**Background**
Fertiliser and feed plants load filled 50 kg woven sacks onto flat-bed trucks by hand, which is slow and injures people. They need a palletizing robot arm that travels beside the truck, picks sacks from the site's roller table and lays them in rows across the bed. We are a foundry with a machine and fabrication shop. Our mill travels about 1 m, and we have no stress-relief furnace.

**Goals**
- Carry 150 kg of sacks: three of 770 x 480 x 190 mm. Also grip sacks as thin as 110 mm.
- Lay 600 sacks an hour when the pick-up is within 1 m of travel.
- Serve a bed 2.4 m wide, whose middle is 2.4 m from the machine's line of travel. Its floor is 1.3 m up; the top layer rests at 3.0 m.
- Making cost about US$60,000, without the control cabinet.

**Constraints**
- 60 machines a year.
- Sites need 10 to 15 m of run. In our 5.5 m test bay the machine must travel 2 m.
- Only a floor strip 2.0 m wide on one side of the truck is free, up to 2 m height. The far side is a driveway.
- The site's chute passes lengthwise through the machine: keep free a passage 0.9 m wide, from 0.7 to 1.15 m above the floor.
- Machine, test run and sacks together: 4 t at most.
- Supply: 400 V three-phase, 15 kW; air at 0.6 MPa.
- Tool interface ISO 9409-1-160-6-M10, so that sites can change grippers.
- Outdoors under a canopy, in abrasive, corrosive dust.
- Safety to ISO 10218-1. Loss of power or air must not drop a sack. One person must be able to free a stopped arm by hand.

## Design

**What the truck asks of the arm**

1. *Three sacks a lift.* A cycle has two swings of 1.7 s, four vertical moves of 0.8 s, two comb strokes of 0.7 s and two 1 m runs of 2.3 s: 12.6 s. That is 285 lifts an hour. Two sacks a lift give 570, which is too few; three give 850. The gripper therefore has three heads at a pitch of 770 mm. I allow 155 kg for it, so the wrist carries 305 kg.

2. *An arm on a raised portal.* A gantry over the truck needs a rail on the driveway. An arm standing on the floor would have its shoulder at 0.9 m and lay its top layer at only 1.4 m. On a 2.0 m portal the shoulder is at 2.9 m, and sacks can be laid at up to 3.4 m. A central column would block the chute, so two legs straddle it.

3. *Links of 1,280 and 1,300 mm.* With the lower arm down at 16° and the forearm at −7°, reach is 1,280 cos 16° + 1,300 cos 7° + 240 + 300 = 3,060 mm.

**Keeping weight off the shoulder**

4. *Elbow drive at the shoulder.* A reducer and motor on the elbow weigh 126 kg and would add 126 x 9.81 x 1.23 = 1,520 N m to the shoulder. I put them on the turret's far cheek instead. They turn a 480 mm crank, whose link pulls the forearm's tail. The crank also carries a counterweight.

5. *Wrist levelled by rods.* A levelling motor would hold 305 x 9.81 x 0.24 = 720 N m, more than the small 620 N m reducer is rated for. Two rods and a bell crank form two parallelograms and need no drive. The cost aim settles it.

6. *Light metal far out.* Bell crank, wrist housing and horn are aluminium A356. The elbow pin is bored 35 mm.

**Five drives**

All motors are bought servos with brakes and absolute encoders. The arm's reducers are cycloidal, with their own main bearings. Motor torques are before losses.

| Axis | Motor through gearing | Rated / peak | Load |
|---|---|---|---|
| Travel | 9.5 x 25 / 0.048 m = 4.9 kN | 4.7 / 9 kN | under 3 t: over 1.5 m/s² |
| Waist | 35 x 165 = 5.8 kN m | 4.9 / 12 kN m | 305 x 3.06² = 2,860 kg m², plus the arm |
| Shoulder | 48 x 203.5 = 9.8 kN m | 7.0 / 17.5 kN m | 7.0 kN m at 16°, estimated |
| Elbow | 35 x 203.5 = 7.1 kN m | 6.0 / 15 kN m | 305 x 9.81 x 1.3 = 3.9 kN m, plus forearm, less counterweight |
| Tool | 9.5 x 81 = 770 N m | 620 / 1,550 N m | about 125 kg m²: 5 rad/s² |

7. *No balancer.* A balancing spring would relieve the shoulder, but costs parts and room. Without it, the reducer has no margin at the end of its range.

**Castings longer than the mill**

8. *Cored sand castings.* At 60 a year patterns pay, and the hollow shapes need little machining. Base, turret, crank and forearm root are ductile iron.

9. *Links in halves.* Lower arm, forearm, rear link and rods exceed the mill's travel. They are cast steel, which welds, joined end to end or through S355 tubes. Each seam has a milled spigot and a 45° bevel, and lies far from the bearing seats because nothing is stress-relieved. One end is finished first and locates the link while the other is bored.

10. *Sections.* At its seam the lower arm is a box 148 x 170 x 12. Peak bending there is 17.5 x 770 / 1,280 = 10.5 kN m, or about 40 MPa. The rear link pulls 6.0 / 0.24 = 25 kN when crank and lower arm stand at 150°. Its tube, 140 x 70 x 6 and bowed 180 mm, then has 11 + 58 = 69 MPa. The drive's peak of 15 kN m makes that 173 MPa, under the 355 of S355; the fatigue of the seams in link and lower arm has yet to be worked out.

11. *Two taper roller sizes.* Taper rollers 30211 carry the elbow and rear link; 30208 carry rods, bell crank, wrist and wheels. All are sealed against dust.

**Standing and steering on a narrow strip**

12. *Portal.* Arches of 10 mm, skins of 5 and linings of 3 make closed boxes, with diaphragms at the bends. A tie across one arch keeps the legs from spreading, above the chute.

13. *Gauge 1,550, wheelbase 2,100.* At full reach the gripper and sacks tip with 305 x 2.29 = 700 kg m about the outer rail. The portal's estimated 1,010 kg resists with 780; turret, base and counterweight outweigh the arm's own overhang. Four hooks run 0.3 mm under the rail heads for hard stops.

14. *Rails.* Each is a T 70 with a bright 55 x 25 flat welded on, which gives the hook rollers a level underside. Wheels on one rail have flanges; plain wheels on the other accept errors of gauge. A rack and pinion drives without slip.

**Holding sacks without power**

15. *Combs and press plates.* Five stainless fingers reach under a sack from each side. A 50 mm cylinder presses from above with 1,000 N. Each comb then resists about (245 + 500) x 0.12 = 90 N m; its cylinder gives 1,000 x 0.134 = 134. Bistable valves and non-return valves keep the combs shut if power or the air feed fails.

16. *Hand release.* On the base's lid, 2.05 m up over the chute, one person couldn't hold two buttons and also push the gripper. So the buttons sit in a hand-held box on a lead from the cabinet, 20 m long for 15 m of run and 3 m of reach. A trigger lies under the fingers, and a button for each of the five brakes under the thumb. A brake lifts only while its own button and the trigger are held; the other hand pushes. In a power cut a 24 V battery of 7 Ah in the cabinet feeds all five brakes, 4.2 A together, for an hour. Shoulder or elbow then sinks under its load, and a sign on the box warns of that.

17. *End stops.* A tipping lever gives the waist a full turn between polyurethane buffers. In a crash the lever bends first, and is replaced.

**Leads through turning joints**

Power, signals and air come by drag chain to the base, then up a 98 mm bore in the waist. A bight below lets them twist. The leads for wrist and gripper run inside both arms, with a loose coil before the elbow; the gripper's two go on and wind round the tool flange. Clamps, split grommets or plugs hold them on both sides of each joint.

**Making**
- Sand-cast and milled: base, turret, arms, crank, wrist.
- Laser- or flame-cut, bent and welded: portal, wheel forks, gripper. Threads that must agree are cut in jigs.
- Turned and ground: pins, axles. Hobbed and hardened: pinions, centre gear.
- Bought: motors, reducers, bearings, seals, cylinders, valves, buffers.

**Assembly and service**
1. Lay the track. Weld the portal: diaphragms and arches, then the linings that close the legs, then the top and the wheel beams. Shim the wheel forks so that all four wheels bear.
2. Join base, waist reducer and turret on a bench; lift them onto shims, bolt and dowel.
3. Fit lower rod, lower arm and crank with their drives, then forearm, rear link and counterweight.
4. Pin on the wrist, then fit the bell crank and the upper rod with the horn. Set the tool flange level, then ream and dowel the horn.
5. Fit the gripper, pull in the leads, grease, and zero each of the arm's axes by its reamed holes.

The arm's reducers have a grease inlet and outlet; each motor comes off alone. Those of shoulder and elbow take their brakes with them, so a lock must first bolt lower arm and crank to the turret. This is missed: the lock's pose, its bars and their screws in all three castings have to be worked out for the arm's weight.

**Check against the brief**
- Payload, 150 kg: not shown. On estimated masses the shoulder has no margin at 16°, and laying on the bed floor, at 21°, takes about 6.8 of its reducer's 7.0 kN m. The masses have to be worked out before release; above 7.0 the shoulder needs a balancer or a larger reducer. Then to be tested.
- Sacks: thickness met; the press plate works from 199 down to 99 mm above the fingers. In length and width they only just fit: 770 mm sacks touch end to end, and 2 mm remain to the comb on each side. To be tested with full sacks; if they jam, the heads' pitch and the width between the combs must grow.
- 600 an hour: 850 estimated; to be tested.
- Bed: met. A row of three sacks is 2.31 m long. At 2.4 m the opening fingers clear a floor at 1.18 m, and sacks can be laid at 3.4 m.
- Test bay: met, 2.26 m of travel on 4.95 m.
- Strip: met, 1.79 m.
- Passage: met. The legs are 1.16 m apart, the tie is at 1.30 m, and the chain's tow end stays below 0.65 m.
- Mass: met on estimates, which run from 2.95 to 3.4 t; to be weighed.
- Supply: 400 V and 0.6 MPa met. 15 kW isn't shown: motors total 22.5 kW, and a swing moves four of them at once. The cycle's peak power must be calculated, and moves staggered if it is too high; then it is to be measured.
- Tool interface: met, six M10 on a 160 mm circle round a 100 mm recess.
- Dust: to be tested. Rack, travel pinion, rails, wheels, comb axles and guide rods are bare steel, and the gripper's plain bushes have no wipers; a coating or stainless steel, and wipers, must be chosen first.
- No dropped sacks: provided for a lost supply; to be tested. A hose that bursts between valve and comb cylinder would still let a comb open, so each of these cylinders needs a pilot-operated check valve at its closing port.
- Hand release: provided; to be tested. Box and battery come with the cabinet, and free the travel too; the pushes that then move gripper and portal are to be measured.
- ISO 10218-1: to be assessed. Safety-rated limits in the cabinet keep the gripper out of a zone round turret and portal, which it could otherwise strike. They can't act during hand release: whoever pushes must then keep the gripper clear, and let go of the trigger in time. The 150° limit between crank and lower arm is held by the controller only. A hard stop must catch crank and lower arm just past 150°, since hand release bypasses the controller and the rear link's pull climbs steeply there. This stop is missed: its place and buffer have to be worked out, and the cast walls that take its push.
- Cost: not costed; castings, shop hours and bought parts must be priced before release. Served by castings, passive levelling, shared reducers and two taper roller sizes.
- Other weak spots: high local stress in the turret's rib during emergency stops, and small voids possible in wrist housing and bell crank. The rib must be thickened until its stress is safe in fatigue. This is missed: its thickness and fillets have to be worked out from the torque of those stops. Both aluminium castings are X-rayed before they are milled, at some cost.

The model below doesn't have arm lock, crank stop, thicker rib, the combs' check valves, rust protection and wipers yet, and they hold up its release. Cabinet limits, X-rays, and the hand-held box with its battery and sign must be in place before the first machine runs.

design.py (build123d, millimetres) builds the pieces and their assembly, and ends with product, the parts list, where each made piece names the folder of its shop programs. Its other words: bodies: what moves as one, the first standing still; joins: how the copies of a body hold; joints: a tree, each at 0 in the pose drawn; stops: copies that meet at the end of a range; loops: pins that close a linkage; couples: gears, screws, belts and cables; followers: pushed along until they touch; cables: drawn only; order: each copy with the way it comes from, and how far; show: about six seconds of the product at work; stands: false if it is held, hung or bolted down; mounted: what a wall, door or bench holds; yearly: how many are made in a year; spec: the ratings, loads, sizes and flows of such a product; drives: what moves each axis; tools: tool points with their payload; tolerances: datums, sizes and fits that matter, by piece. Part 1 of 5:

FILE: design.py
"""Four-axis sack palletizer with a three-head gripper, on a portal that travels beside the truck.

Links are drawn flat: x along the link, z along its pins and toward the near side.
"""
import math
from collections import defaultdict, namedtuple
from contextlib import contextmanager

from build123d import *


# ---- Axes and links
PORTAL_TOP = 2000  # floor to base
SHOULDER_X, SHOULDER_Z = 300, 900  # from the waist axis and the base's underside
LOWER_ARM, LOWER_ANGLE = 1280, 67  # between pins; degrees above the horizontal
FOREARM, FORE_ANGLE = 1300, -30
CRANK, CRANK_ANGLE = 480, 143  # the forearm's tail is the same
REAR_LEVER, REAR_ANGLE = 320, 152  # bell crank's rear arm, and the rod's anchor on the turret
FRONT_LEVER, FRONT_ANGLE = 580, 45  # bell crank's front arm, and the wrist's horn
TOOL_X, TOOL_DROP = 240, 340  # wrist pin to the face of the tool flange
LOWER_ROD_Y, UPPER_ROD_Y, BELL_Y = 162, 192, 227  # planes of the levelling linkage, on the far side

# ---- Foundry and machine shop
DRAFT, STOCK, END_STOCK, LEAD_IN = 2, 3, 5, 1
PITCH = {4: 0.7, 5: 0.8, 6: 1, 8: 1.25, 10: 1.5, 12: 1.75, 16: 2, 20: 2.5}
TAP_DRILL = {4: 3.3, 5: 4.2, 6: 5, 8: 6.8, 10: 8.5, 12: 10.2, 16: 14, 20: 17.5}
CLEAR = {4: 4.5, 5: 5.5, 6: 6.6, 8: 9, 10: 11, 12: 13.5, 16: 17.5, 20: 22}
COUNTERBORE = {4: 8, 5: 10, 6: 11, 8: 15, 10: 18, 12: 20, 16: 26, 20: 36}
TIGHT, CUP_FIT = 0.015, 0.04  # bearing seats are k6 and N7; those of the cups that turn with an eye or wheel, P7
TOOLING_HOLE = 9  # castings are screwed to the fixture plate through these
ROOT_RADIUS = 1.2  # in the shoulders of loaded pins

# ---- Bought drives
Bearing = namedtuple("Bearing", "bore od width cone cup roller rollers angle lean apex")
B30208 = Bearing(40, 80, 19.75, 18, 16, 9.4, 17, 13.9, 12, -131)
B30211 = Bearing(55, 100, 22.75, 21, 18, 10.6, 20, 14.9, 13.1, -154.3)
Servo = namedtuple("Servo", "flange plate spigot circle screw shaft reach key stator brake length grub")
BIG_SERVO = Servo(180, 20, 114.3, 200, 12, 35, 58, (10, 8, 40), 200, 262, 320, (8, 8))
LONG_SERVO = BIG_SERVO._replace(stator=254, brake=316, length=374)
SMALL_SERVO = Servo(130, 14, 110, 145, 8, 22, 45, (6, 6, 28), 160, 215, 260, (6, 6))
PLUG_LENGTH = 46
Reducer = namedtuple("Reducer", "output body flange seat case circle screw screws discs cranks posts sun hollow ratio")
WAIST_REDUCER = Reducer(390, 450, 510, (145, 175), (12, 184), 480, 12, 16, (54, 130), 135, 148, 72, 146, 36.3)
ARM_REDUCER = Reducer(290, 353, 395, (137, 162), (13, 162), 374, 12, 16, (50, 116), 78, 105, 15, 40, 203.5)
WRIST_REDUCER = Reducer(124, 160, 208, (6, 46), (6, 78), 186, 8, 12, (28, 58), 35, 40, 10, 24, 81)
WAIST_MODULE, WAIST_PINION, WAIST_WHEEL = 2.5, 26, 118
WAIST_CENTRES, WAIST_MOTOR_ANGLE = WAIST_MODULE * (WAIST_PINION + WAIST_WHEEL) / 2, 243

# ---- Pivots: an overhung pin with two taper rollers in every link end; those of the rear link are the heavier
Pivot = namedtuple("Pivot", "size bearing eye half collar shank circlip groove seal shim")
ROD_PIVOT = Pivot(30208, B30208, 60, 34, 60, 40, 2.5, (83.5, 2.65), 8, 28)
LINK_PIVOT = Pivot(30211, B30211, 66, 36, 80, 60, 3, (103.5, 3.15), 10, 45)
EYE_R, EYE_HALF, COLLAR = ROD_PIVOT.eye, ROD_PIVOT.half, ROD_PIVOT.collar
CARRIER, CARRIER_GAP = 50, 40  # the boss that holds the pin, and its face from the eye's middle
LINK_WASHER, LINK_CAP, LINK_CAP_CIRCLE = (68, 8), (84, 18), 36  # three screws M12 of class 12.9 keep the collar shut at the elbow's peak torque
PIN_SCREW, PIN_WASHER, SHIM = 10, (52, 8), 0.5  # shims are picked at assembly, for the preload
Hinge = namedtuple("Hinge", "bearing pin hub sleeve slot cone ear cap flange circle screw screws")
ELBOW = Hinge(B30211, 70, 85, 80, 96, 110, 150, 144, 14, 122, 8, 8)
WRIST = Hinge(B30208, 50, 50, COLLAR, 57, 72, 104, 110, 8, 95, 6, 4)
ELBOW_BORE, ELBOW_RECESS, CAP_HOLLOW, JOURNAL_HOLLOW = 35, 80, 23, 33  # the elbow's pin and caps are hollow, to spare the shoulder their weight

# ---- Base and turret
BASE_R, BASE_WALL, BASE_HEIGHT, BASE_FLOOR = 250, 18, 256, (100, 130)
FOOT_REACH, FOOT_WIDTH, FOOT_THICK, FOOT_BOLT = 435, 170, 32, (385, 24)
FOOT_PAD, FOOT_EYE, FOOT_DOWEL, LEVELLING = (375, 110), 335, 415, 1  # the shims under feet and wheel carriers are picked on site
BOX_WIDTH, BOX_FRONT, BOX_HEIGHT, LID_THICK = 270, 416, 285, 4
TUBE_OD, TUBE_ID, TUBE_FLANGE, TUBE_CIRCLE = 110, 98, (160, 10), 138
WAIST_OUTPUT_CIRCLE, WAIST_OUTPUT_SCREWS = 340, 12
DECK_R, DECK_RIM, DECK_TOP, SEAL_BOSS, SEAL_SEAT = 350, 370, 392, 410, 375
DECK_Z = BASE_FLOOR[1] + WAIST_REDUCER.seat[1]
PEDESTAL_TOP, GEAR_Z, GEAR_CIRCLE, GEAR_PILOT = 616, 340, 148, 170
SOCKETS, SOCKET_SCREWS, PLUG_SCREWS, AIR_INLET = [(30, 218), (30, 162)], (103, 32), (-40, 40), (-70, 226)
BATTERY, BATTERY_SCREWS = (-68, 170), (-25, 25)
BOARD, BOARD_AT, BOARD_POSTS, STANDOFF = (130, 64, 1.6), (0, 102), (120, 54), 10
BOARD_PLUGS = {"cabinet": (-57, 5), "brakes": (57, 3)}
PINION_LENGTH, PINION_BEARING, PINION_COLLAR = PEDESTAL_TOP - 12 - GEAR_Z + 2, (55, 80, 13), 36  # ball bearing 61911, just above the teeth
DECK_PLUGS, ADAPTER_PLUGS, WRIST_PLUGS = [(-34, 192), (-160, 110)], (-116, 116), (-146, -174)  # grease inlet and vent, on each reducer's input side
WAIST_DRAIN, WAIST_GALLERY, HUB_DRAIN = (97, 0), 220, (122, 240)  # old grease leaves through each reducer's output
LID_EARTH, BASE_EARTH, ARCH_EARTH, TOOTHED = (85, 96), (110, -80), (680, -1020), 0.7
O_RING_REBATE = (4, 2.3)  # width and depth, for a cord of 3
HUB_FACE, HUB_RECESS, HUB_WEB = 120, 5, 30  # lower arm and crank each run on the main bearings of their own reducer
FOOT_HUB, CRANK_HUB = 185, 170
CHEEK_IN, CHEEK_OUT = 200, HUB_FACE - HUB_RECESS + ARM_REDUCER.seat[0]
RING_R, BARREL_R, BARREL_END = 238, 192, 130
ADAPTER_RING, ADAPTER_HEIGHT, ADAPTER_CIRCLE, ADAPTER_SCREWS = 42, 105, 432, 24
PEDESTAL_HALF, DECK_BOSS, CHEEK_RECESS, CHEEK_HOLES = 96, (322, 50), 6, [(128, z) for z in (520, 560, 720)]
TRANSPORT_PADS, TRANSPORT_HOLES, TRANSPORT_Y = (132, 215), (420, 462), 258  # on the far cheek: x of the pads, z of their holes, and their face
GUARD_Y, GUARD_SCREWS = -138, [(-262, -115), (-262, -162), (-232, -165)]
DECK_UNDER, GUARD_SUNK = 350, 12  # the guard's screws lie flush under the deck, where the stop lever passes
CHEEK_HEELS = {-1: (98, 24), 1: (30, 45)}  # near and far: x of the rear edge on the deck, and its fillet; the far cheek takes the rear link's pull
FRONT_WALL, RING_EYE, RING_EYE_Y = 770, 97.5, 226  # top of the wall between the cheeks; angle and place of the lifting eyes

# ---- Ranges; the stops stand just beyond them
WAIST_RANGE, SHOULDER_RANGE, ELBOW_RANGE, TOOL_RANGE, OVERRUN = [-180, 180], [-51, 65], [-70, 45], [-360, 360], 0.5
ARM_BUFFER, WEIGHT_BUFFER, MAIN_BUFFER, CRANK_BUFFER = (70, 30, 16), (70, 50, 16), (100, 80, 20), (-176, -10)  # diameter, height, stud; on the deck
BELLY_STOP, BELLY_LUG, STOP_BLOCK = (250, -50), 100, (-115, 25)  # lever and angle of the forward stop on the lower arm; its lug's width; y of its seat on the turret
HEEL, HEEL_FACE, HEEL_BUFFER = (44, 268, 40, 110), 42, (-75, 672)  # the lug behind the lower arm's hub: width, reach, z from and to; its face, ahead of the axis; y and z of its buffer
FOLD_STOP, FOLD_SLEEVE = (235, CRANK_ANGLE + 9.5), (50, 76, 42)  # on the crank: it meets the lower arm 25 degrees before their dead centre
STOP_LEVER, STOP_Y, STOP_TIP, STOP_RIB = (40, 90), 305, (276, 308, 344), 40  # the waist's lever: thickness and width; its middle; y from and to, and z of its tip
STOP_Z, STOP_BUFFER, STOP_SWING, STOP_PIN = 54, 160, 9.7, (22, 25, 32)  # its pivot, and the buffers above that; it tips over so far, so that the range is a full turn
STOP_POCKET, POCKET_WALL, POCKET_FLOOR, STOP_EAR = (330, 390, 272), 16, (122, 136), (353, 385)  # width, reach and height; y from and to of the ear that holds the pin

# ---- Zeroing: in the pose drawn, a pin or a gauge of two pins enters a reamed hole in both links of each axis
ZERO_PIN, WAIST_ZERO, HUB_ZERO, ELBOW_ZERO, TOOL_ZERO = 12, (315, 278), 135, (118, -8), 240

# ---- Harness: leads are (across, height, diameter) in their clamps
WAIST_LEADS = {(column, row): (16 * column, 24 + 18 * row, d) for row, sizes in enumerate(((12, 12, 14, 14, 14), (8, 9, 9, 9, 9))) for column, d in enumerate(sizes, -2)}
ARM_LEADS = {(column, row): (-24 - 16 * column, 16 * row - 8, WAIST_LEADS[column, row][2]) for column in (-1, -2) for row in (0, 1)}
CHAIN_LEADS = {"travel": (-44, 18, 12), "encoder": (-31, 18, 9), "air": (-18, 18, 12), "signals": (1, 18, 20), "power": (27, 18, 26), "earth": (46, 18, 4)}
Clamp = namedtuple("Clamp", "leads height screws screw")
WAIST_CLAMP, CHAIN_CLAMP = Clamp(WAIST_LEADS, 55, 48, "M6x65"), Clamp(CHAIN_LEADS, 36, 60, "M6x45")
LEG_CLAMP = Clamp({name: (CHAIN_LEADS[name][0] - 8, *CHAIN_LEADS[name][1:]) for name in ("air", "signals", "power")}, 36, 42, "M6x45")
CELLAR_CLAMP_Y, DECK_CLAMP, HARNESS_SHEET, HARNESS_SCREWS = -195, (-33, 510), 5, [(115, -70), (155, -70)]
FOOT_WINDOW, FORE_WINDOW, TIP_WINDOW = (300, 45, 90, 76, 24), (140, -14, 84, 104, 24), (1130, 19, 100, 60, 26)  # middle, size and corner
SLACK_COIL, SLACK_TURNS = (490, 1140, 48), 2  # inside the lower arm: from, to and radius
WRIST_BIGHT = 160  # the leads arch so high over the wrist pin, and flatten as the forearm rises
FOOT_GROMMET, ROOT_GROMMET, TIP_GROMMET = (71.3, -0.23), (10, 0), (-54.7, -0.122)  # the wall there, and its slope

# ---- Arm: rows are x, y from, y to, z from, z to, corner radius
FOOT_WALL, WALL, FORE_WALL = 12, 10, 8
LOWER_SEAM, FORE_FLANGE, FORE_SEAM, LINK_SEAM, ROD_SEAM = 510, 245, 1020, 400, 190  # links longer than the mill's travel are welded from machined ends
LOWER_FOOT = [(60, -160, 150, -15, 108, 24), (200, -122, 92, -15, 108, 24), (330, -105, 62, -85, 108, 24), (430, -100, 50, -85, 108, 24), (LOWER_SEAM, -100, 48, -85, 85, 24)]
LOWER_HEAD = [LOWER_FOOT[-1], (900, -93, 42, -85, 85, 24), (1180, -76, 60, -142, 142, 24), (LOWER_ARM, -66, 66, -142, 142, 24)]
FORK_ROOT, FORK_WALL = 1115, 14  # the lower arm's belly and back thicken to the root of its fork
FORK_ROUND, EAR_WALL = 90, 28  # from there they arch into the ears, which the taper rollers push apart
BULKHEAD, BULKHEAD_WINDOW = 12, (-18, 0, 68, 90, 32)  # there it keeps the box square as the ears twist it; the leads pass its rounded window
ROOT = [(-476, 14, 104, -85, -43, 14), (-400, 12, 122, -85, -43, 14), (-330, 15, 143, -85, -22, 18), (-170, 20, 194, -80, 80, 16), (-20, 12, 203, -80, 80, 16), (215, 10, 198, -80, 80, 16)]
FORE_FLANGE_SECTION = (2, 202, -100, 100, 14)
FORE_SCREWS = [(y, z) for y in (18, 186) for z in (-56, 0, 56)] + [(y, z) for y in (66, 138) for z in (-85, 85)]
FORE_DOWELS = [(102, -85), (102, 85)]
FORE_TUBE = [(262, 33, 171, -70, 70, 22), (700, 0, 136, -70, 70, 22), (FORE_SEAM, -28, 96, -68, 68, 22)]
FORE_TIP = [FORE_TUBE[-1], (1200, -50, 68, -46, 46, 18), (FOREARM, -52, 52, -46, 46, 18)]
ROOT_WINDOW, ROOT_COVER, COVER_THICK = (132, 108), (140, 136), 3
LINK_BOW, LINK_TUBE = 180, (140, 70, 6, 12)
ROD_TUBE = (54, 5)
# Each seam has a spigot that locates it and backs the root, and a bevel that the weld fills and that is ground flush.
# One end of each link is finished first; it then sits on the mandrel or angle plate of a fixture, which sets the centres while the other end is cut.
SPIGOT, SPIGOT_PLAY, LAND, LOWER_THROAT, FORE_THROAT = 10, 0.25, 1.5, 12, 10
PLUG = 50  # core holes on the far side
HAND_HOLE, HAND_HOLE_X, FORE_BOSSES = (100, 44, 20), 960, (390, 460, 750, 850, 950)  # in the lower arm's belly; under the forearm
FOOT_PLUG, HEAD_PLUG, ROOT_PLUG, FORE_PLUG = (420, -25, -85), (760, -25, -85), (-190, 105, -81.6), (620, 74, -70)
WEIGHT_THICK, WEIGHT_SCREWS = 102, [(-505, 190), (-585, 190), (-625, 85)]
WRIST_R, WRIST_TOP, HORN_PAD, HORN_THICK = 128, -65, 112, 40
WRIST_BOTTOM = -260
HORN_FOOT, HORN_Y, HORN_SUNK = (228, 128), -182, 2  # the pad that the horn is screwed to
HORN_SCREWS = [(TOOL_X + x, HORN_Y + y) for x in (-88, 88) for y in (-40, 0, 40)]  # M16 on washers, at 60 kN each: friction holds twice the moment of a loaded lift
HORN_DOWELS = [(TOOL_X + 52 * side, HORN_Y + 30 * side) for side in (-1, 1)]
WRIST_SLOTS = (-60, 0, 60)
HOSE_PAD, CLIP_HOLE, WRIST_CLIP, BRACKET_CLIP = TOOL_X + WRIST_R + 15, 17.5, (-190, 0), (160, 100)
FLANGE_D, FLANGE_CIRCLE, FLANGE_SCREWS, FLANGE_RECESS = 200, 160, 6, (100, 8)  # ISO 9409-1-160-6-M10
WRIST_OUTPUT_CIRCLE, WRIST_OUTPUT_SCREWS, OUTPUT_SUNK, SPIGOT_SEAT = 76, 8, 11, 90

# ---- Gripper, measured down from the tool flange
HEAD_PITCH = 770
BRACKET, BRACKET_LEG, LEG_X = (380, 280, 15), 12, 180
HEAD_TOP, HEAD_SHEET, HEAD_SIZE = -183, 5, (430, 470)
BEAM_TUBE, BEAM_Y, BEAM_LENGTH = (40, 80, 2.5, 5), 100, 1980
RUNGS = (-880, -660, -170, 170, 660, 880)
AXLE, AXLE_Y, AXLE_Z = 20, 200, -285
COMB_TUBE, COMB_SWING, COMB_STROKE = (32, 5, 416), 50, 125
COMB_LEVER = COMB_STROKE / 2 / math.sin(math.radians(COMB_SWING / 2))
LEVER_X, LEVER_THICK, ARM_X, ARM_THICK = 116, 20, 196, 8
FINGERS, FINGER_PITCH, FINGER_D, FINGER_Y, FINGER_Z, FINGER_TIP, FINGER_BEND = 5, 133, 16, 250, (-340, -535), 30, 40
COMB_BAR, BAR_LENGTH, BAR_Z = (25, 25, 2, 4), 570, (-353, -448)
BAR_Y = FINGER_Y + (FINGER_D + COMB_BAR[0]) / 2
SACK = (766, 480, 189)
PRESS_STROKE, PRESS_LIFT, PRESS_PLATE, GUIDE_X, GUIDE_D = 100, 10, (300, 260, 8), 68, 16  # the rest of the stroke follows a sack as thin as 100
CYLINDER_EYES = 440  # comb cylinder, pin to pin with the rod out
PRESS_CYLINDER, PRESS_PORTS, GUIDE_LENGTH, PRESS_SPACER = (66, 145, 46.5), (8.2, 136.8), 240, 130  # side, height, screws: ISO 21287, bore 50
VALVE_Y, VALVE_SCREWS, VALVE_PORTS = (72, 118), (-34, 2), (-23, -9)
AIR_PORTS, SIGNAL_PORTS = (-17, -50, 14), (38, 27, 49)  # of a distributor: the feed, then one to each outer head

# ---- Portal
PORTAL_DEPTH, TOP_THICK, ARCH_THICK = 850, 30, 10
PORTAL_OUT = [(415, -TOP_THICK), (700, -660)]  # shoulder and knee, from the top
PORTAL_IN = [(337, -165), (580, -640)]
SIDE_SHEET, LINING_SHEET, DIAPHRAGM = 5, 3, 4
TIE_HEIGHT, HEADER_SCREWS = 60, [(x, -90) for x in (-260, -35, 65)]  # across the near arch's knees; in the far arch's header

# ---- Travel. Rails and rack are laid to the length of the site, 10 to 15 m; drawn are 5 m of them
BOGIE_TUBE, BOGIE_COLLAR = (150, 250, 6, 12), (35, 12)  # the collar's rim and thickness
WHEEL_D, WHEEL_Y, CARRIER_LENGTH, HOOK_THICK = 250, 1050, 300, 30
CARRIER_THICK, CARRIER_FACE, CARRIER_TOP, CARRIER_PLATE, CARRIER_SCREWS = 30, 75, 385, (236, 20), (220, 194)
AXLE_FLANGE, AXLE_CIRCLE, AXLE_NOSE = (100, 10), 80, 35
BOGIE_X, BOGIE_Z, BOGIE_LENGTH = PORTAL_OUT[1][0] + BOGIE_TUBE[0] // 2, CARRIER_TOP + 2 * CARRIER_PLATE[1] + LEVELLING, 2 * WHEEL_Y + CARRIER_LENGTH
RAIL_X, TRAVEL, FLANGE_PLAY = BOGIE_X, 1130, 0.6
RAIL, RAIL_HEAD = (70, 8), (55, 25)  # a tee EN 10055, and the bright flat h11 that is welded along its web: wheels run on it, and the hooks' rollers under it
SLEEPER, SLEEPERS = (1770, 140, 20), [800 * k for k in range(-3, 4)]
RAIL_TOP = SLEEPER[2] + RAIL[0] + RAIL_HEAD[1]
WHEEL_Z = RAIL_TOP + WHEEL_D / 2
RACK_MODULE, RACK_TEETH, RACK_WIDTH, RACK_X, RACK_Z, RACK_BACK = 4, 198, 30, 640, 110, 40
RACK_LENGTH, RACK_BAR = RACK_TEETH * RACK_MODULE * math.pi, (15, 80)
TRAVEL_PINION, TRAVEL_RATIO, DRIVE_PLATE, DRIVE_PAD, DRIVE_SCREWS = 24, 25, 15, (80, 60, 440), (-190, -110, 110, 190)
PINION_GUARD, GUARD_SHEET, PINION_HUB = (140, 104), 3, (70, 46)
PINION_Z = RACK_Z + RACK_MODULE * TRAVEL_PINION / 2
BUFFER, BUFFER_Z, END_STOP, ANCHORS = (80, 64), 170, (100, 40, 200), (RAIL_X + 75, 45)
GEARBOX = Servo(140, 14, 110, 165, 10, 40, 97, (12, 8, 70), 150, 0, 0, None)
HOOK_SCREWS, HOOK_JAW, ROLLER_D, ROLLER_GAP, HOOK_FLOAT = (215, 345), 20, 35, 0.3, 5  # the float is to either side, without closing the gap
ROLLER_X, ROLLER_Z = RAIL_HEAD[0] / 2 + HOOK_FLOAT, RAIL_TOP - RAIL_HEAD[1] - ROLLER_GAP - ROLLER_D / 2  # its shoulder, out from the rail's middle
CLIP_SCREW, CLIP_GAP, LEG_CLAMP_AT = 52, 0.5, (640, -900)
CHAIN_X, CHAIN_END, CHAIN_RUN, TOW_Z, TOW_THICK, TROUGH, TROUGH_Y = 540, -680, 700, 560, 10, (150, 40, 4, 1900), -1525
RAIL_LENGTH = 2 * (TRAVEL + WHEEL_Y + HOOK_THICK + BUFFER[1]) + CARRIER_LENGTH

X, Y, Z = Vector(1, 0, 0), Vector(0, 1, 0), Vector(0, 0, 1)
SLOPE = math.tan(math.radians(DRAFT))
Boss = namedtuple("Boss", "x y r")
FEATURES = []  # what the piece in hand is made of, in order: its programs are written from these


# ======================================================================== Sketches and bodies
def polar(length, angle):
    return length * math.cos(math.radians(angle)), length * math.sin(math.radians(angle))


def pilot_for(bore):
    """A spigot h7 that slides into a seat H7."""
    return bore - (0.04 if bore < 250 else 0.06)


def ring(centre, way, circle, count, start=0):
    """Points on a bolt circle round an axis."""
    u, v = (X, Y) if way.Z else (X, Z) if way.Y else (Y, Z)
    return [Vector(centre) + u * a + v * b for a, b in (polar(circle / 2, start + 360 * k / count) for k in range(count))]


def corners(size, at=(0, 0)):
    return [(at[0] + i * size[0] / 2, at[1] + j * size[1] / 2) for i, j in ((-1, -1), (1, -1), (1, 1), (-1, 1))]


def outline(*points):
    """A face through corners (x, y) or (x, y, radius); it wraps a Boss, and then runs anticlockwise."""
    radius = lambda c: c.r if isinstance(c, Boss) else 0
    ways = []
    for a, b in zip(points, points[1:] + points[:1]):
        angle = math.atan2(b[1] - a[1], b[0] - a[0]) + math.asin((radius(a) - radius(b)) / math.dist(a[:2], b[:2]))
        ways.append(Vector(math.cos(angle), math.sin(angle)))
    bends = []
    for c, before, after in zip(points, ways[-1:] + ways[:-1], ways):
        at = Vector(c[0], c[1])
        if isinstance(c, Boss):
            bends.append((at + before.cross(Z) * c.r, before, at + after.cross(Z) * c.r))
        else:
            back = c[2] * math.tan(math.radians(before.get_angle(after)) / 2) if len(c) > 2 else 0
            bends.append((at - before * back, before, at + after * back))
    edges = []
    for (start, way, end), following in zip(bends, bends[1:] + bends[:1]):
        if (end - start).length > 1e-6:
            edges.append(Edge.make_tangent_arc(start, way, end))
        edges.append(Edge.make_line(end, following[0]))
    face = Face(Wire(edges))
    return face if face.normal_at().Z > 0 else -face


def mirrored(half):
    """An outline that is symmetric about x = 0."""
    return outline(*half, *[(-c[0], *c[1:]) for c in half[::-1]])


def oblong(width, height, r=0, at=(0, 0)):
    return outline(*[(*p, r) for p in corners((width, height), at)])


def disc(d, at=(0, 0)):
    return Face(Wire.make_circle(d / 2, Plane(Vector(*at))))


def rim(size, by=0):
    """A rounded rectangle or circle (length, width, radius), grown by so much all round."""
    length, width, r = size
    return disc(length + 2 * by) if length == 2 * r else oblong(length + 2 * by, width + 2 * by, r + by)


def prism(face, low, high, plane=Plane.XY):
    return plane * Solid.extrude(Pos(0, 0, low) * face, Z * (high - low))


def spun(*points):
    """A body of revolution about z through corners (r, z) or (r, z, radius)."""
    return Solid.revolve(Plane.XZ * outline(*points), 360, Axis.Z)


def rod(d, low, high, at=(0, 0), plane=Plane.XY):
    return prism(disc(d, at), low, high, plane)


def drum(at, r, low, high, parting=0, edge=6):
    """A cast boss, drafted from the parting."""
    return Pos(*at) * spun((0, low), (r - SLOPE * (parting - low), low, edge), (r, parting), (r - SLOPE * (high - parting), high, edge), (0, high))


def slab(face, low, high, parting=0, edge=6):
    """A cast plate, drafted from the parting, with round edges."""
    halves = []
    for end in (low, high):
        if end != parting:
            half = Solid.extrude_taper(face if end > parting else -face, Z * (end - parting), DRAFT)
            rim = half.faces().sort_by(Axis.Z)[-1 if end > parting else 0].edges()
            halves.append(Pos(0, 0, parting) * (half.fillet(edge, rim) if edge else half))
    return halves[0].fuse(halves[1]) if halves[1:] else halves[0]


def beam(rows, parting=0, wall=0):
    """A cast box section lofted along x through rows; with a wall, the core inside it."""
    wires = []
    for x, y0, y1, z0, z1, r in rows:
        y0, y1, z0, z1, r = y0 + wall, y1 - wall, z0 + wall, z1 - wall, max(r - wall, 6)
        mid = parting if z0 + r + 1 < parting < z1 - r - 1 else (z0 + z1) / 2
        up, down = SLOPE * (z1 - mid), SLOPE * (mid - z0)
        section = outline((y1, mid), (y1 - up, z1, r), (y0 + up, z1, r), (y0, mid), (y0 + down, z0, r), (y1 - down, z0, r))
        wires.append((Plane.YZ.offset(x) * section).outer_wire())
    return Solid.make_loft(wires, ruled=True)


def run_on(row, by):
    """The same section, further along: stock on an end, or a core print."""
    return (row[0] + by, *row[1:])


def narrowed(row, by):
    x, y0, y1, z0, z1, r = row
    return x, y0 + by, y1 - by, z0 + by, z1 - by, r - by


def lowered(row, by):
    x, y0, y1, *rest = row
    return x, y0 + by, y1 - by, *rest


def row_at(x, first, second):
    return tuple(a + (b - a) * (x - first[0]) / (second[0] - first[0]) for a, b in zip(first, second))


def gear(module, teeth):
    """Involute teeth of 20 degrees, one centred on x, with 0.1 of backlash."""
    pitch = module * teeth / 2
    base, root, tip = pitch * math.cos(math.radians(20)), pitch - 1.25 * module, pitch + module
    involute = lambda r: math.tan(math.acos(base / r)) - math.acos(base / r)
    half = lambda r: math.degrees((math.pi * module / 2 - 0.1) / (2 * pitch) + involute(pitch) - involute(max(r, base)))
    foot = max(base, root + 0.35 * module)
    flank = [(root, half(foot) + math.degrees(0.15 * module / root)), (foot, half(foot)), (pitch, half(pitch)), (tip, half(tip))]
    edges = []
    for k in range(teeth):
        turn = 360 * k / teeth
        up, down = [polar(r, turn - a) for r, a in flank], [polar(r, turn + a) for r, a in flank[::-1]]
        edges += [Edge.make_line(*up[:2]), Edge.make_three_point_arc(*up[1:]), Edge.make_line(up[3], down[0]), Edge.make_three_point_arc(*down[:3]), Edge.make_line(*down[2:])]
        edges.append(Edge.make_line(down[3], polar(root, turn + 360 / teeth - flank[0][1])))
    return Face(Wire(edges))


# ======================================================================== Features, used inside BuildPart
def note(kind, **sizes):
    FEATURES.append(dict(kind=kind, **sizes))


def cast(builder, *cores):
    """What is drawn so far is the pattern; the cores hollow it, and reach out of it as prints."""
    pattern = builder.part
    if cores:
        add(cores, mode=Mode.SUBTRACT)
    note("casting", pattern=pattern, cores=cores, casting=builder.part)


def draft_end(x, side, parting=0):
    """The stock on an end that faces that side along x falls away from the parting by one degree."""
    add(end_waste(x, side, parting), mode=Mode.SUBTRACT)


def end_waste(x, side, parting=0, plane=Plane.XZ):
    ridge, foot = x + side * END_STOCK, x + side * (END_STOCK - 200 * math.tan(math.radians(1)))
    return prism(outline((ridge, parting), (foot, parting + 200), (x + side * 60, parting + 200), (x + side * 60, parting - 200), (foot, parting - 200)), -500, 500, plane)


def cut(kind, cutter, spots, way, **sizes):
    spots = [Vector(p) for p in spots]
    note(kind, spots=spots, way=way, **sizes)
    add([Plane(p, x_dir=X if abs(way.X) < 1e-9 else Y if abs(way.Y) < 1e-9 else Z, z_dir=way) * cutter for p in spots], mode=Mode.SUBTRACT)


def faced(at, way, d, hole=0):
    """A round face, milled through the casting's stock; hole is what is open in its middle."""
    cut("face", rod(d, 0, END_STOCK + 0.5), [at], way, d=d, hole=hole)


def flat(at, way, length, width, stock=STOCK):
    """A flat pad that stands free, so that the cutter runs over its edges."""
    cut("flat", prism(oblong(length, width), 0, stock + 2), [at], way, length=length, width=width, stock=stock)


def bored(at, way, d, depth, hole=0, lead=True):
    """A seat from one side, with a lead-in."""
    r = d / 2
    mouth = [(r, -LEAD_IN), (r + LEAD_IN, 0)] if lead else [(r, 0)]
    cut("bore", spun((0, -depth), (r, -depth), *mouth, (0, 0)), [at], way, d=d, depth=depth, hole=hole, lead=lead)


def o_ring_rebate(at, way, bore):
    """At the mouth of a bore; the mating face squeezes the ring by 23%."""
    bored(at, way, bore + 2 * O_RING_REBATE[0], O_RING_REBATE[1], bore - 2 * STOCK, lead=False)


def seat(at, way, d, length, hole=0, wall=None):
    """A seat right through, with a lead-in at each end; in a fork, through two ears of that wall."""
    r = d / 2
    cut("seat", spun((0, -length), (r + LEAD_IN, -length), (r, LEAD_IN - length), (r, -LEAD_IN), (r + LEAD_IN, 0), (0, 0)), [at], way, d=d, length=length, hole=hole, wall=wall)


def grooved(at, way, d, depth, width, bore):
    """A groove or back face inside a bore, that begins so deep."""
    cut("groove", rod(d, -depth - width, -depth), [at], way, d=d, depth=depth, width=width, bore=bore)


def slotted(at, way, length, width, depth):
    """A slot along z, sunk in from x."""
    cut("slot", prism(outline(Boss(0, -length / 2, width / 2), Boss(0, length / 2, width / 2)), -depth, 0), [at], way, length=length, width=width, depth=depth)


def seam_of(row, throat):
    """Middle and size of the socket at a seam, that far inside the section."""
    x, y0, y1, z0, z1, r = narrowed(row, throat)
    return (x, (y0 + y1) / 2, (z0 + z1) / 2), (y1 - y0, z1 - z0, r)


def spigoted(at, socket):
    """An end that faces x: the spigot for that socket, a narrow shoulder, and the weld's bevel of 45 degrees."""
    size, bevel = tuple(side - k * SPIGOT_PLAY for side, k in zip(socket, (2, 2, 1))), 15
    cone = lambda *rings: Solid.make_loft([(Pos(0, 0, z) * rim(size, by)).outer_wire() for by, z in rings], True)
    kept = [cone((LAND + bevel + 1, -bevel - 1), (LAND, 0)), cone((0, 0), (0, SPIGOT - LEAD_IN), (-2 * LEAD_IN, SPIGOT + LEAD_IN))]
    flat(Vector(at) + X * SPIGOT, X, size[0] + 36, size[1] + 36, END_STOCK)
    cut("spigot", prism(rim(size, LAND + bevel), -bevel, SPIGOT + LEAD_IN / 2) - kept, [at], X, size=size)


def socketed(at, size):
    """The end that takes a spigot; it faces -x."""
    flat(at, -X, size[0] + 36, size[1] + 36, END_STOCK)
    cut("socket", prism(rim(size), -SPIGOT - 1, 0), [at], -X, size=size, depth=SPIGOT + 1)


def necked(d, outer, low, high):
    """A groove round a turned body."""
    note("neck", d=d, outer=outer, low=low, high=high)
    add(spun((d / 2, low), (outer, low), (outer, high), (d / 2, high)), mode=Mode.SUBTRACT)


def drilled(spots, way, d, depth, head=0, sunk=0, sink=0, above=0):
    """Holes right through a wall of that depth, with a counterbore (head, sunk) or a countersink (sink)."""
    mouth = [(d / 2, -sunk), (head / 2, -sunk), (head / 2, above)] if head else [(d / 2, (d - sink) / 2), (sink / 2, 0)] if sink else [(d / 2, above)]
    cut("hole", spun((0, -depth - 1), (d / 2, -depth - 1), *mouth, (0, above)), spots, way, d=d, depth=depth, head=head, sunk=sunk, sink=sink, above=above)


def for_screws(spots, way, size, depth, sunk=0, above=0):
    drilled(spots, way, CLEAR[size], depth, COUNTERBORE[size] if sunk else 0, sunk, above=above)


def for_flush_screws(spots, way, size, depth):
    drilled(spots, way, CLEAR[size], depth, sink=2.24 * size)


def tapped(spots, way, size, depth, through=False, fine=0, deep=0, jig=False):
    """A blind hole is drilled three pitches past its thread, or so deep; jig: out of the mill's reach."""
    core, deep = (size - fine if fine else TAP_DRILL[size]) / 2, deep or depth + 3 * PITCH[size]
    bottom = [(0, -depth - 1), (size / 2, -depth - 1)] if through else [(0, -deep - 0.6 * core), (core, -deep), (core, -depth), (size / 2, -depth)]
    cut("thread", spun(*bottom, (size / 2, 0), (0, 0)), spots, way, d=size, depth=depth, through=through, fine=fine, deep=deep, jig=jig)


def for_grease_plugs(spots, way, depth, deep=0):
    """M10 x 1, for taper plugs DIN 906: through a wall, or at the mouth of a passage so deep."""
    tapped(spots, way, 10, depth, through=not deep, fine=1, deep=deep, jig=True)


def reamed(spots, way, d, depth, through=False, jig=False):
    """A blind hole is drilled 2 deeper; in a jig the reamer follows it to the bottom."""
    core = d / 2 - (0.1 if d <= 13 else 0.25)
    foot = [(d / 2, -depth - 2)] if jig else [(core, -depth), (d / 2, -depth)]
    bottom = [(0, -depth - 1), (d / 2, -depth - 1)] if through else [(0, -depth - 2 - 0.6 * core), (core, -depth - 2), *foot]
    cut("ream", spun(*bottom, (d / 2, 0), (0, 0)), spots, way, d=d, depth=depth, through=through, jig=jig)


def stepped(steps, low, edge, outward):
    """The line (r, z) along steps (diameter, length), with a chamfer on each corner that stands out."""
    line, z = [], low
    for k, (d, length) in enumerate(steps):
        r = d / 2
        rise = lambda j: edge if not 0 <= j < len(steps) else min(edge, outward * (d - steps[j][0]) / 4)
        a, b = rise(k - 1), rise(k + 1)
        line += [(r - outward * a, z), (r, z + a)] if a > 0 else [(r, z)]
        z += length
        line += [(r, z - b), (r - outward * b, z)] if b > 0 else [(r, z)]
    return line


def turned(outside, inside=(), low=0, edge=LEAD_IN, root=0):
    """A turned body from z = low upward: outside and inside are steps of (diameter, length); root is the radius in the shoulders."""
    outer, inner = stepped(outside, low, edge, 1), stepped(inside, low, edge, -1)
    note("turned", outer=outer, inner=inner, root=root)
    hollow = [b for a, b, c in zip(outer, outer[1:], outer[2:]) if (b[0] - a[0]) * (c[1] - b[1]) < (b[1] - a[1]) * (c[0] - b[0])]
    with BuildSketch(Plane.XZ) as section:
        add(outline(*[(*p, root * (p in hollow)) for p in outer], *(inner[::-1] or [(0, outer[-1][1]), (0, low)])))
    revolve(section.sketch, axis=Axis.Z)


def hobbed(module, teeth, low, high):
    note("teeth", module=module, teeth=teeth, low=low, high=high)
    add(prism(disc(module * (teeth + 4)) - gear(module, teeth), low, high), mode=Mode.SUBTRACT)


def plate(face, thickness, *windows):
    """A flat piece cut from sheet or plate, lying on z = 0."""
    with BuildSketch() as blank:
        add(face)
        if windows:
            add(windows, mode=Mode.SUBTRACT)
    note("plate", face=blank.face(), thickness=thickness, bends=[])
    extrude(blank.sketch, amount=thickness, dir=Z)


def allowance(angle, thickness):
    """Length in the flat of a bend whose inner radius is 1.5 thicknesses."""
    return math.radians(angle) * (1.5 + 0.43) * thickness


def setback(angle, thickness):
    """How much shorter each leg is in the flat than outside, to the bend line."""
    return 2.5 * thickness * math.tan(math.radians(angle / 2)) - allowance(angle, thickness) / 2


def folded(face, thickness, bends, *windows):
    """A sheet bent upward along lines x = constant, at most one on each side of the origin: bends are (x, angle)."""
    blank = face.cut(*windows).face() if windows else face
    note("plate", face=blank, thickness=thickness, bends=bends)
    strip = lambda a, b: (blank & oblong(abs(b - a), 4000, at=((a + b) / 2, 0))).faces()
    ends = [-3000, 3000]
    for x, angle in bends:
        side, half = math.copysign(1, x), allowance(angle, thickness) / 2
        ends[x > 0] = start = x - side * half
        axis = Axis((start, 0, 2.5 * thickness), -Y * side)
        for zone in strip(start, x + side * half):
            box = zone.bounding_box()
            add(Solid.revolve(Plane.YZ.offset(start) * oblong(box.size.Y, thickness, at=(box.center().Y, thickness / 2)), angle, axis))
        add([(Pos(-2 * side * half, 0, 0) * prism(leg, 0, thickness)).rotate(axis, angle) for leg in strip(x + side * half, side * 3000)])
    add([prism(middle, 0, thickness) for middle in strip(*ends)])


def sawn(length, **section):
    """A length of stock along z, centred on the origin."""
    note("sawn", length=length, section=section)
    with BuildSketch() as profile:
        if "d" in section:
            Circle(section["d"] / 2)
            if "wall" in section:
                Circle(section["d"] / 2 - section["wall"], mode=Mode.SUBTRACT)
        elif section["type"] == "channel":
            Rectangle(section["w"], section["h"], align=(Align.CENTER, Align.MIN))
            with Locations((0, section["wall"])):
                Rectangle(section["w"] - 2 * section["wall"], section["h"], align=(Align.CENTER, Align.MIN), mode=Mode.SUBTRACT)
        else:
            add(oblong(section["w"], section["h"], section.get("r", 0)))
            if "wall" in section:
                add(oblong(section["w"] - 2 * section["wall"], section["h"] - 2 * section["wall"], section["r"] - section["wall"]), mode=Mode.SUBTRACT)
    extrude(profile.sketch, amount=length / 2, both=True)


def box_tube(size, length):
    sawn(length, type="box", w=size[0], h=size[1], wall=size[2], r=size[3])


def core_pin(at, d, low, high):
    """The core of a bore that is machined to d."""
    return rod(d - 2 * STOCK, low, high, at)


def eye_seat(at, pivot=ROD_PIVOT):
    """Seat for two taper rollers, with the groove of the circlip DIN 472 that stands between them."""
    od, (groove, width) = pivot.bearing.od, pivot.groove
    for way in (Z, -Z):
        faced(Vector(*at) + way * pivot.half, way, 2 * pivot.eye + 8, od - 2 * STOCK)
    seat((*at, pivot.half), Z, od - CUP_FIT, 2 * pivot.half, od - 2 * STOCK)
    grooved((*at, pivot.half), Z, groove, pivot.half - width / 2, width, od)


def pin_seat(at, top, faces=(Z, -Z), d=2 * EYE_R + 8, shank=ROD_PIVOT.shank):
    """Seat for a pin's shank, through a boss whose upper face lies at top."""
    for way in faces:
        faced((*at, top if way.Z > 0 else top - CARRIER), way, d, shank - 2 * STOCK)
    seat((*at, top), Z, shank, CARRIER, shank - 2 * STOCK)


def window(size, low, high, plane=Plane.XY):
    """The core of a cable window."""
    return prism(oblong(*size[2:], size[:2]), low, high, plane)

def toward(angle):
    return X.rotate(Axis((0, 0, 0), -Y), angle)


def fork_seats(at, hinge):
    """Both ears of a fork, bored in line for the bearings and tapped for the caps."""
    hole = hinge.bearing.od - 2 * STOCK
    for way in (Z, -Z):
        faced(Vector(*at) + way * hinge.ear, way, hinge.cap + 24, hole)
    seat((*at, hinge.ear), Z, hinge.bearing.od, 2 * hinge.ear, hole, hinge.ear - hinge.slot)
    for way in (Z, -Z):
        tapped(cap_screws(hinge, Vector(*at) + way * hinge.ear), way, hinge.screw, 2 * hinge.screw + 2)


def hub_seat(at, hinge, d):
    """The boss between a fork's ears, bored for the pin."""
    for way in (Z, -Z):
        faced(Vector(*at) + way * hinge.hub, way, d, hinge.pin - 2 * STOCK)
    seat((*at, hinge.hub), Z, hinge.pin, 2 * hinge.hub, hinge.pin - 2 * STOCK)


def cap_screws(hinge, centre):
    return ring(centre, Z, hinge.circle, hinge.screws, 180 / hinge.screws)


def servo_screws(servo, centre, way):
    return ring(centre, way, servo.circle, 4, 45)


def case_screws(reducer, centre, way):
    return ring(centre, way, reducer.circle, reducer.screws, 180 / reducer.screws)


def post_screws(z):
    """Four screws go through each of the three posts of an arm reducer's carrier."""
    posts = ring((0, 0, z), Z, 2 * ARM_REDUCER.posts, 3, 60)
    return [p for post, turn in zip(posts, (60, 180, 300)) for p in ring(post, Z, 38, 4, turn + 45)]


# ======================================================================== Base and turret
def foot_bolts(z):
    return [Vector(FOOT_BOLT[0], side * FOOT_BOLT[1], z).rotate(Axis.Z, 45 + 90 * k) for k in range(4) for side in (-1, 1)]


def on_feet(reach, z, feet=range(4)):
    return [Vector(*polar(reach, 45 + 90 * k), z) for k in feet]


def lid_screws():
    return [(x, z) for x in (-115, 115) for z in (32, 143, 254)]


def waist_buffers():
    """Seat and axis of the buffer on each side of the stop lever, square to it when it has tipped over."""
    ways = [(side, toward(90 - side * STOP_SWING), toward(90 + side * (90 - STOP_SWING))) for side in (-1, 1)]
    return [(Vector(0, STOP_Y, STOP_Z) + along * STOP_BUFFER - way * (STOP_LEVER[0] / 2 + MAIN_BUFFER[1]), way) for side, along, way in ways]


def make_base():
    inner, floor = BASE_R - BASE_WALL, BASE_FLOOR[1] + HUB_RECESS
    with BuildPart() as base:
        add(spun((0, 6), (BASE_R + 20, 6), (BASE_R + 19, 24, 6), (BASE_R + 7, 26, 6), (BASE_R, BASE_HEIGHT, 6), (0, BASE_HEIGHT)))
        foot = oblong(220, FOOT_WIDTH, 40, (FOOT_REACH - 110, 0))
        gussets = [Solid.make_loft([(Pos(0, 0, z) * oblong(reach - 232, width, 6, (116 + reach / 2, side * 62))).outer_wire() for z, reach, width in ((20, FOOT_REACH - 45, 24), (150, 262, 15))], True) for side in (-1, 1)]
        with PolarLocations(0, 4, start_angle=45):
            add([slab(foot, 6, FOOT_THICK, 6), *gussets, slab(disc(FOOT_PAD[1], (FOOT_PAD[0], 0)), LEVELLING - STOCK, 6, 6, 0)])
        add(slab(oblong(BOX_WIDTH + 24, 236, 18, (0, 118 - BOX_FRONT - 12)), 6, BOX_HEIGHT, 6) - rod(2 * BASE_R + 26, BASE_HEIGHT - 8, 300))  # connector box
        add(prism(oblong(400, 400, 0, (0, 150)), BOX_FRONT + STOCK, BOX_FRONT + 50, Plane.XZ), mode=Mode.SUBTRACT)
        # pocket of the stop lever: a closed frame on a floor, with a seat for a buffer at each end, and an ear for the pin below
        width, reach, height = STOP_POCKET
        ear = prism(outline((-90, POCKET_FLOOR[0] + 5), (-36, 16, 20), (36, 16, 20), (90, POCKET_FLOOR[0] + 5)), -STOP_EAR[1], -STOP_EAR[0], Plane.XZ)
        hub_face = STOP_Y - STOP_LEVER[1] / 2 - 1
        hub = rod(70, -hub_face, 0, (0, STOP_Z), Plane.XZ)
        pocket = slab(oblong(width, 220, 24, (0, reach - 110)), 6, height, 6) - rod(2 * BASE_R + 12, BASE_HEIGHT - 2, 300)
        under = slab(mirrored([(95, 207), (185, 297), (185, reach + 30)]), 6, POCKET_FLOOR[0], 6, 14) - [base.part, ear, hub]
        under += prism(oblong(124, STOP_LEVER[1] + 8, 10, (0, STOP_Y)), POCKET_FLOOR[0] - 1, POCKET_FLOOR[1])
        add(pocket)
        seat_at, seat_way = waist_buffers()[1]
        lean = [seat_at + seat_way.cross(Y) * by for by in (-80, 120)]
        well = prism(mirrored([(at.X, at.Z) for at in lean]), -reach, -200, Plane.XZ) & slab(oblong(400, 200, 0, (0, reach - POCKET_WALL - 6 - 100)), POCKET_FLOOR[1], 300, 300, 0)
        add(well - spun((0, 0), (BASE_R + 7, 0), (BASE_R, BASE_HEIGHT), (0, BASE_HEIGHT)), mode=Mode.SUBTRACT)
        add(spun((0, floor + STOCK), (198, floor + STOCK), (203, floor - 2), (inner + 1, floor - 2, 8), (inner + 5, 300), (0, 300)), mode=Mode.SUBTRACT)  # room for the reducer, 8 clear of its case
        cellar = spun((0, -40), (inner, -40), (inner, 0), (inner - 4, BASE_FLOOR[0] - STOCK, 12), (0, BASE_FLOOR[0] - STOCK))  # room for the harness
        room = prism(oblong(240, 244, 30, (0, 143)), 200, BOX_FRONT - 24, Plane.XZ) - spun((0, 0), (BASE_R + 4, 0), (BASE_R + 2, 225), (BASE_R + 27, 240), (BASE_R + 27, 300), (0, 300))
        room += [prism(oblong(204, 222, 16, (0, 143)), 300, BOX_FRONT + 70, Plane.XZ), prism(oblong(150, 52, 20, (0, 56)), inner - 50, BASE_R + 40, Plane.XZ)]
        cast(base, room + [cellar, core_pin((0, 0), TUBE_OD, 60, 180)], under)
        for at in on_feet(FOOT_PAD[0], LEVELLING):
            flat(at, -Z, FOOT_PAD[1] + 6, FOOT_PAD[1] + 6)
        faced((0, 0, BASE_FLOOR[0]), -Z, TUBE_FLANGE[0] + 6, TUBE_OD - 2 * STOCK)
        faced((0, 0, floor), Z, WAIST_REDUCER.output + 12, TUBE_OD - 2 * STOCK)
        bored((0, 0, floor), Z, WAIST_REDUCER.output, HUB_RECESS, TUBE_OD - 2 * STOCK)
        bored((0, 0, BASE_FLOOR[0]), -Z, TUBE_OD, BASE_FLOOR[1] - BASE_FLOOR[0] + 1, TUBE_OD - 2 * STOCK)
        o_ring_rebate((0, 0, BASE_FLOOR[0]), -Z, TUBE_OD)
        bored((0, 0, BASE_FLOOR[1]), Z, WAIST_GALLERY + 6, O_RING_REBATE[1], TUBE_OD - 2 * STOCK, lead=False)  # grease gallery under the reducer, inside an O-ring
        flat((0, -BOX_FRONT, 146), -Y, BOX_WIDTH + 30, 290)
        for_screws(foot_bolts(FOOT_THICK), Z, 20, FOOT_THICK, 2)
        for_screws(ring((0, 0, BASE_FLOOR[0] - STOCK), Z, WAIST_OUTPUT_CIRCLE, WAIST_OUTPUT_SCREWS, 15), -Z, 16, 34, STOCK)
        tapped(ring((0, 0, BASE_FLOOR[0]), Z, TUBE_CIRCLE, 4, 45), -Z, 8, 16)
        tapped([(x, -BOX_FRONT, z) for x, z in lid_screws()], -Y, 6, 14)
        tapped([(x, y, BASE_FLOOR[0] - STOCK) for x, y in (BASE_EARTH, *[(side * WAIST_CLAMP.screws, CELLAR_CLAMP_Y) for side in (-1, 1)])], -Z, 6, 14, jig=True)
        for_grease_plugs([(*WAIST_DRAIN, BASE_FLOOR[0] - STOCK)], -Z, 12, 34)
        reamed([(0, STOP_EAR[1], STOP_Z)], Y, STOP_PIN[1], STOP_EAR[1] - STOP_EAR[0], through=True, jig=True)
        reamed([(0, hub_face, STOP_Z)], Y, STOP_PIN[0], hub_face + 4 - inner, through=True, jig=True)
        for at, way in waist_buffers():
            tapped([at - way * 40], -way, 12, 40, through=True, jig=True)
        tapped(on_feet(FOOT_EYE, FOOT_THICK), Z, 16, FOOT_THICK, through=True, jig=True)
        reamed(on_feet(FOOT_DOWEL, FOOT_THICK, (0, 2)), Z, 16, FOOT_THICK, through=True, jig=True)
        reamed([(*polar(*WAIST_ZERO), BOX_HEIGHT)], Z, ZERO_PIN, 10, jig=True)
    return base.part


def make_foot_shim():
    """Makes up for the welded portal's top, so that the screws don't twist the base."""
    with BuildPart() as shim:
        holes = [disc(CLEAR[20], (FOOT_BOLT[0], side * FOOT_BOLT[1])) for side in (-1, 1)]
        plate(disc(FOOT_PAD[1], (FOOT_PAD[0], 0)), LEVELLING, *holes, disc(17, (FOOT_DOWEL, 0)))
    return shim.part


def make_stop_lever():
    """A rib under the deck tips it over against a buffer. It bears the drive's peak torque; in a crash its neck bends before base or turret break.

    x is outward from the waist, and y is up from the pivot."""
    (thick, width), (inside, outside, top) = STOP_LEVER, STOP_TIP
    half, neck = width / 2, STOP_BUFFER + MAIN_BUFFER[0] / 2
    with BuildPart() as lever:
        tip = [(outside - STOP_Y, neck + 22, 16), (outside - STOP_Y, top - STOP_Z, 6), (inside - STOP_Y, top - STOP_Z, 6), (inside - STOP_Y, neck + 22, 16)]
        plate(outline((-half, -20, 4), (half, -20, 4), (half, neck, 16), *tip, (-half, neck, 16)), thick)
        reamed([(half, 0, thick / 2)], X, STOP_PIN[0], width, through=True)
    return lever.part


def make_lever_pin():
    """Pressed into the ear up to its head."""
    (shank, press, head), grip = STOP_PIN, STOP_EAR[1] - STOP_Y - STOP_LEVER[1] / 2 - 1
    with BuildPart() as pin:
        length = STOP_EAR[1] - (BASE_R - BASE_WALL) - 2
        turned([(shank - 0.08, length - grip), (press + 0.04, grip), (head, 6)], low=-length, edge=0.8)
    return pin.part


def make_box_lid():
    """Carries the two harness sockets, the air inlet, the battery box and, inside, the brake board."""
    with BuildPart() as lid:
        sockets = [oblong(82, 35, 3, at) for at in SOCKETS]  # cut-out of a size 16B heavy-duty connector
        holes = [disc(CLEAR[6], at) for at in (*lid_screws(), LID_EARTH)] + [disc(20.5, AIR_INLET)] + [disc(3.4, at) for at in corners(BOARD_POSTS, BOARD_AT)]
        plate(oblong(BOX_WIDTH - 14, 258, 10, (0, 143)), LID_THICK, *sockets, *holes, disc(12, BATTERY))
        tapped([(*p, LID_THICK) for at in SOCKETS for p in corners(SOCKET_SCREWS, at)], Z, 4, LID_THICK, through=True)
        tapped([(BATTERY[0], BATTERY[1] + y, LID_THICK) for y in BATTERY_SCREWS], Z, 4, LID_THICK, through=True)
    return lid.part


def make_harness_bracket():
    """Holds the turret's clamp over the cable tube."""
    back, face, height = setback(90, HARNESS_SHEET), DECK_CLAMP[0] - HARNESS_SCREWS[0][1], DECK_CLAMP[1] - DECK_TOP + 3
    at_height = lambda z: face + z - 2 * back
    front, rear, end = -HARNESS_SCREWS[1][0] - 15, 15 - HARNESS_SCREWS[0][0], WAIST_CLAMP.screws + 12
    top, under = at_height(height + 15), at_height(height - 15)
    with BuildPart() as bracket:
        shape = outline((-15, front, 6), (at_height(60), front, 20), (top, -70, 20), (top, end, 6), (under, end, 6), (under, -50, 20), (at_height(45), rear, 20), (-15, rear, 6))
        folded(shape, HARNESS_SHEET, [(face - back, 90)], *[disc(CLEAR[8], (0, -x)) for x, _ in HARNESS_SCREWS])
        tapped([(face, side * WAIST_CLAMP.screws, height) for side in (-1, 1)], X, 6, HARNESS_SHEET, through=True)
    return bracket.part


def make_cable_tube():
    """Stands still in the hollow waist."""
    with BuildPart() as tube:
        length = SEAL_BOSS + 8 - BASE_FLOOR[0]
        turned([TUBE_FLANGE, (TUBE_OD - 0.1, length)], [(TUBE_ID, length + TUBE_FLANGE[1])], -TUBE_FLANGE[1], 1.5)
        for_screws(ring((0, 0, -TUBE_FLANGE[1]), Z, TUBE_CIRCLE, 4, 45), -Z, 8, TUBE_FLANGE[1])
    return tube.part


def make_centre_gear():
    with BuildPart() as wheel:
        turned([(WAIST_MODULE * (WAIST_WHEEL + 2), 28)], [(GEAR_PILOT, 4), (TUBE_OD + 12, 24)])
        hobbed(WAIST_MODULE, WAIST_WHEEL, 0, 28)
        for_screws(ring((0, 0, 28), Z, GEAR_CIRCLE, 8), Z, 8, 24, 9)
    return wheel.part


def make_waist_pinion():
    """Sits on the motor's shaft, and reaches down the pedestal to the centre gear."""
    with BuildPart() as pinion:
        top = PINION_LENGTH
        bore, _, width = PINION_BEARING
        turned([(WAIST_MODULE * (WAIST_PINION + 2), 32), (58.5, PINION_COLLAR - 32), (bore + TIGHT, width + 2), (52, top - PINION_COLLAR - width - 2)])
        hobbed(WAIST_MODULE, WAIST_PINION, 0, 32)
        bored((0, 0, top), Z, BIG_SERVO.shaft, 50)
        slotted((26, 0, top - 16), X, 48, BIG_SERVO.key[0], 11)  # for a key DIN 6885, 10 wide
        tapped([(-26, 0, top - 12)], -X, 8, 10, through=True)
    return pinion.part


def forward_stop():
    """The plane in which the lower arm's lug comes to rest, with x outward from the shoulder."""
    return Plane((SHOULDER_X, 0, SHOULDER_Z), toward(LOWER_ANGLE + SHOULDER_RANGE[0] - OVERRUN + BELLY_STOP[1]), -Y)


def arm_buffers():
    """Name, seat and axis of each buffer on the turret: for the lower arm's lug, for its heel, and for the counterweight."""
    stop = forward_stop()
    lug = ("Main buffer", stop.from_local_coords((BELLY_STOP[0], -MAIN_BUFFER[1], FOOT_WINDOW[1])), stop.y_dir)
    return [lug, ("Arm buffer", Vector(SHOULDER_X + HEEL_FACE + ARM_BUFFER[1], *HEEL_BUFFER), -X), ("Weight buffer", Vector(*CRANK_BUFFER, DECK_TOP - 3), Z)]


def stop_block():
    """A solid head on the front wall, which leads the forward stop's force along that wall, the notch above its seat, and the rib behind it from cheek to cheek."""
    stop, (near, far), half = forward_stop(), STOP_BLOCK, MAIN_BUFFER[0] / 2 + 7
    at = lambda across, up: tuple(stop.from_local_coords((BELLY_STOP[0] + across, up - MAIN_BUFFER[1])))[::2]
    x, z = arm_buffers()[1][1].X - 7, HEEL_BUFFER[1]
    face = outline(at(half, 130), at(-half, 130), at(-half, -4), (x, z + 38), (x, z - 42), at(-36, -135), (*at(2, -58), 80), (*at(half, -24), 14))
    rib = outline(at(-half, -4), (x, z + 38), (x, z - 60), at(10, -90), at(10, 60))
    notch = prism(oblong(140, 160, 0, (BELLY_STOP[0], 80 - MAIN_BUFFER[1])), -far, -near, stop)
    return Plane.XZ * slab(face, -far, -near, edge=0), notch, Plane.XZ * slab(rib, -CHEEK_IN - 5, CHEEK_IN + 5, edge=0)


def cheek_outline(heel, r):
    """The rear edge runs down to its heel, and out into the deck by a fillet."""
    toe, level = heel - r - 10, DECK_TOP + 3
    return outline((98, 353), (527, 353), (527, 790), Boss(SHOULDER_X, SHOULDER_Z, RING_R - 5), (98, 740, 120), (heel, level, r), (toe, level), (toe, DECK_RIM), (98, DECK_RIM))


def ring_eyes():
    """Seat and axis of the lifting eyes, square to the drafted rings."""
    r = RING_R - SLOPE * (RING_EYE_Y - CHEEK_IN)
    return [(Vector(SHOULDER_X, side * RING_EYE_Y, SHOULDER_Z) + toward(RING_EYE) * r, (toward(RING_EYE) + Y * side * SLOPE).normalized()) for side in (-1, 1)]


def roof(y, z, near, far):
    """What is taken off a level face, so that it falls by one degree from a ridge at y toward the near and the far side."""
    fall = lambda to: (to, z - abs(to - y) * math.tan(math.radians(1)))
    return prism(outline(*[fall(to) for to in sorted({near, y, far})], (far, z + 20), (near, z + 20)), -400, 400, Plane.YZ)


def turret_holes():
    """Drafted stubs of the cores between the cheeks, for the reducers' seats, the cable windows and the rod's anchor; they end in prints."""
    shoulder, seat, end = (SHOULDER_X, SHOULDER_Z), ARM_REDUCER.body / 2, CHEEK_OUT + 30
    bore = spun((0, BARREL_END - 5), (seat + 6, BARREL_END - 5), (seat + 4, CHEEK_OUT - 42), (seat - STOCK + 0.5, CHEEK_OUT - 42), (seat - STOCK - 1, end), (0, end))
    eye = outline(Boss(205, 590, 46), Boss(222, 622, 52))
    near, far = ([Plane((SHOULDER_X, 0, SHOULDER_Z), X, Y * side) * bore, Plane.XZ * slab(eye, *sorted((-side * 165, -side * end)), -side * 165, 0)] for side in (-1, 1))
    return near, far + [Plane.XZ * slab(disc(B30208.bore - 2 * STOCK + 1, Vector(shoulder) + Vector(polar(REAR_LEVER, REAR_ANGLE))), -end, -190, -190, 0).solid()]


def pedestal_core():
    spigot = BIG_SERVO.spigot / 2 - STOCK
    return Pos(*polar(WAIST_CENTRES, WAIST_MOTOR_ANGLE)) * spun((0, 325), (37, 325), (37, 392), (42, 398), (42, 458, 60), (84, 560, 12), (spigot, 590), (spigot, 640), (0, 655))
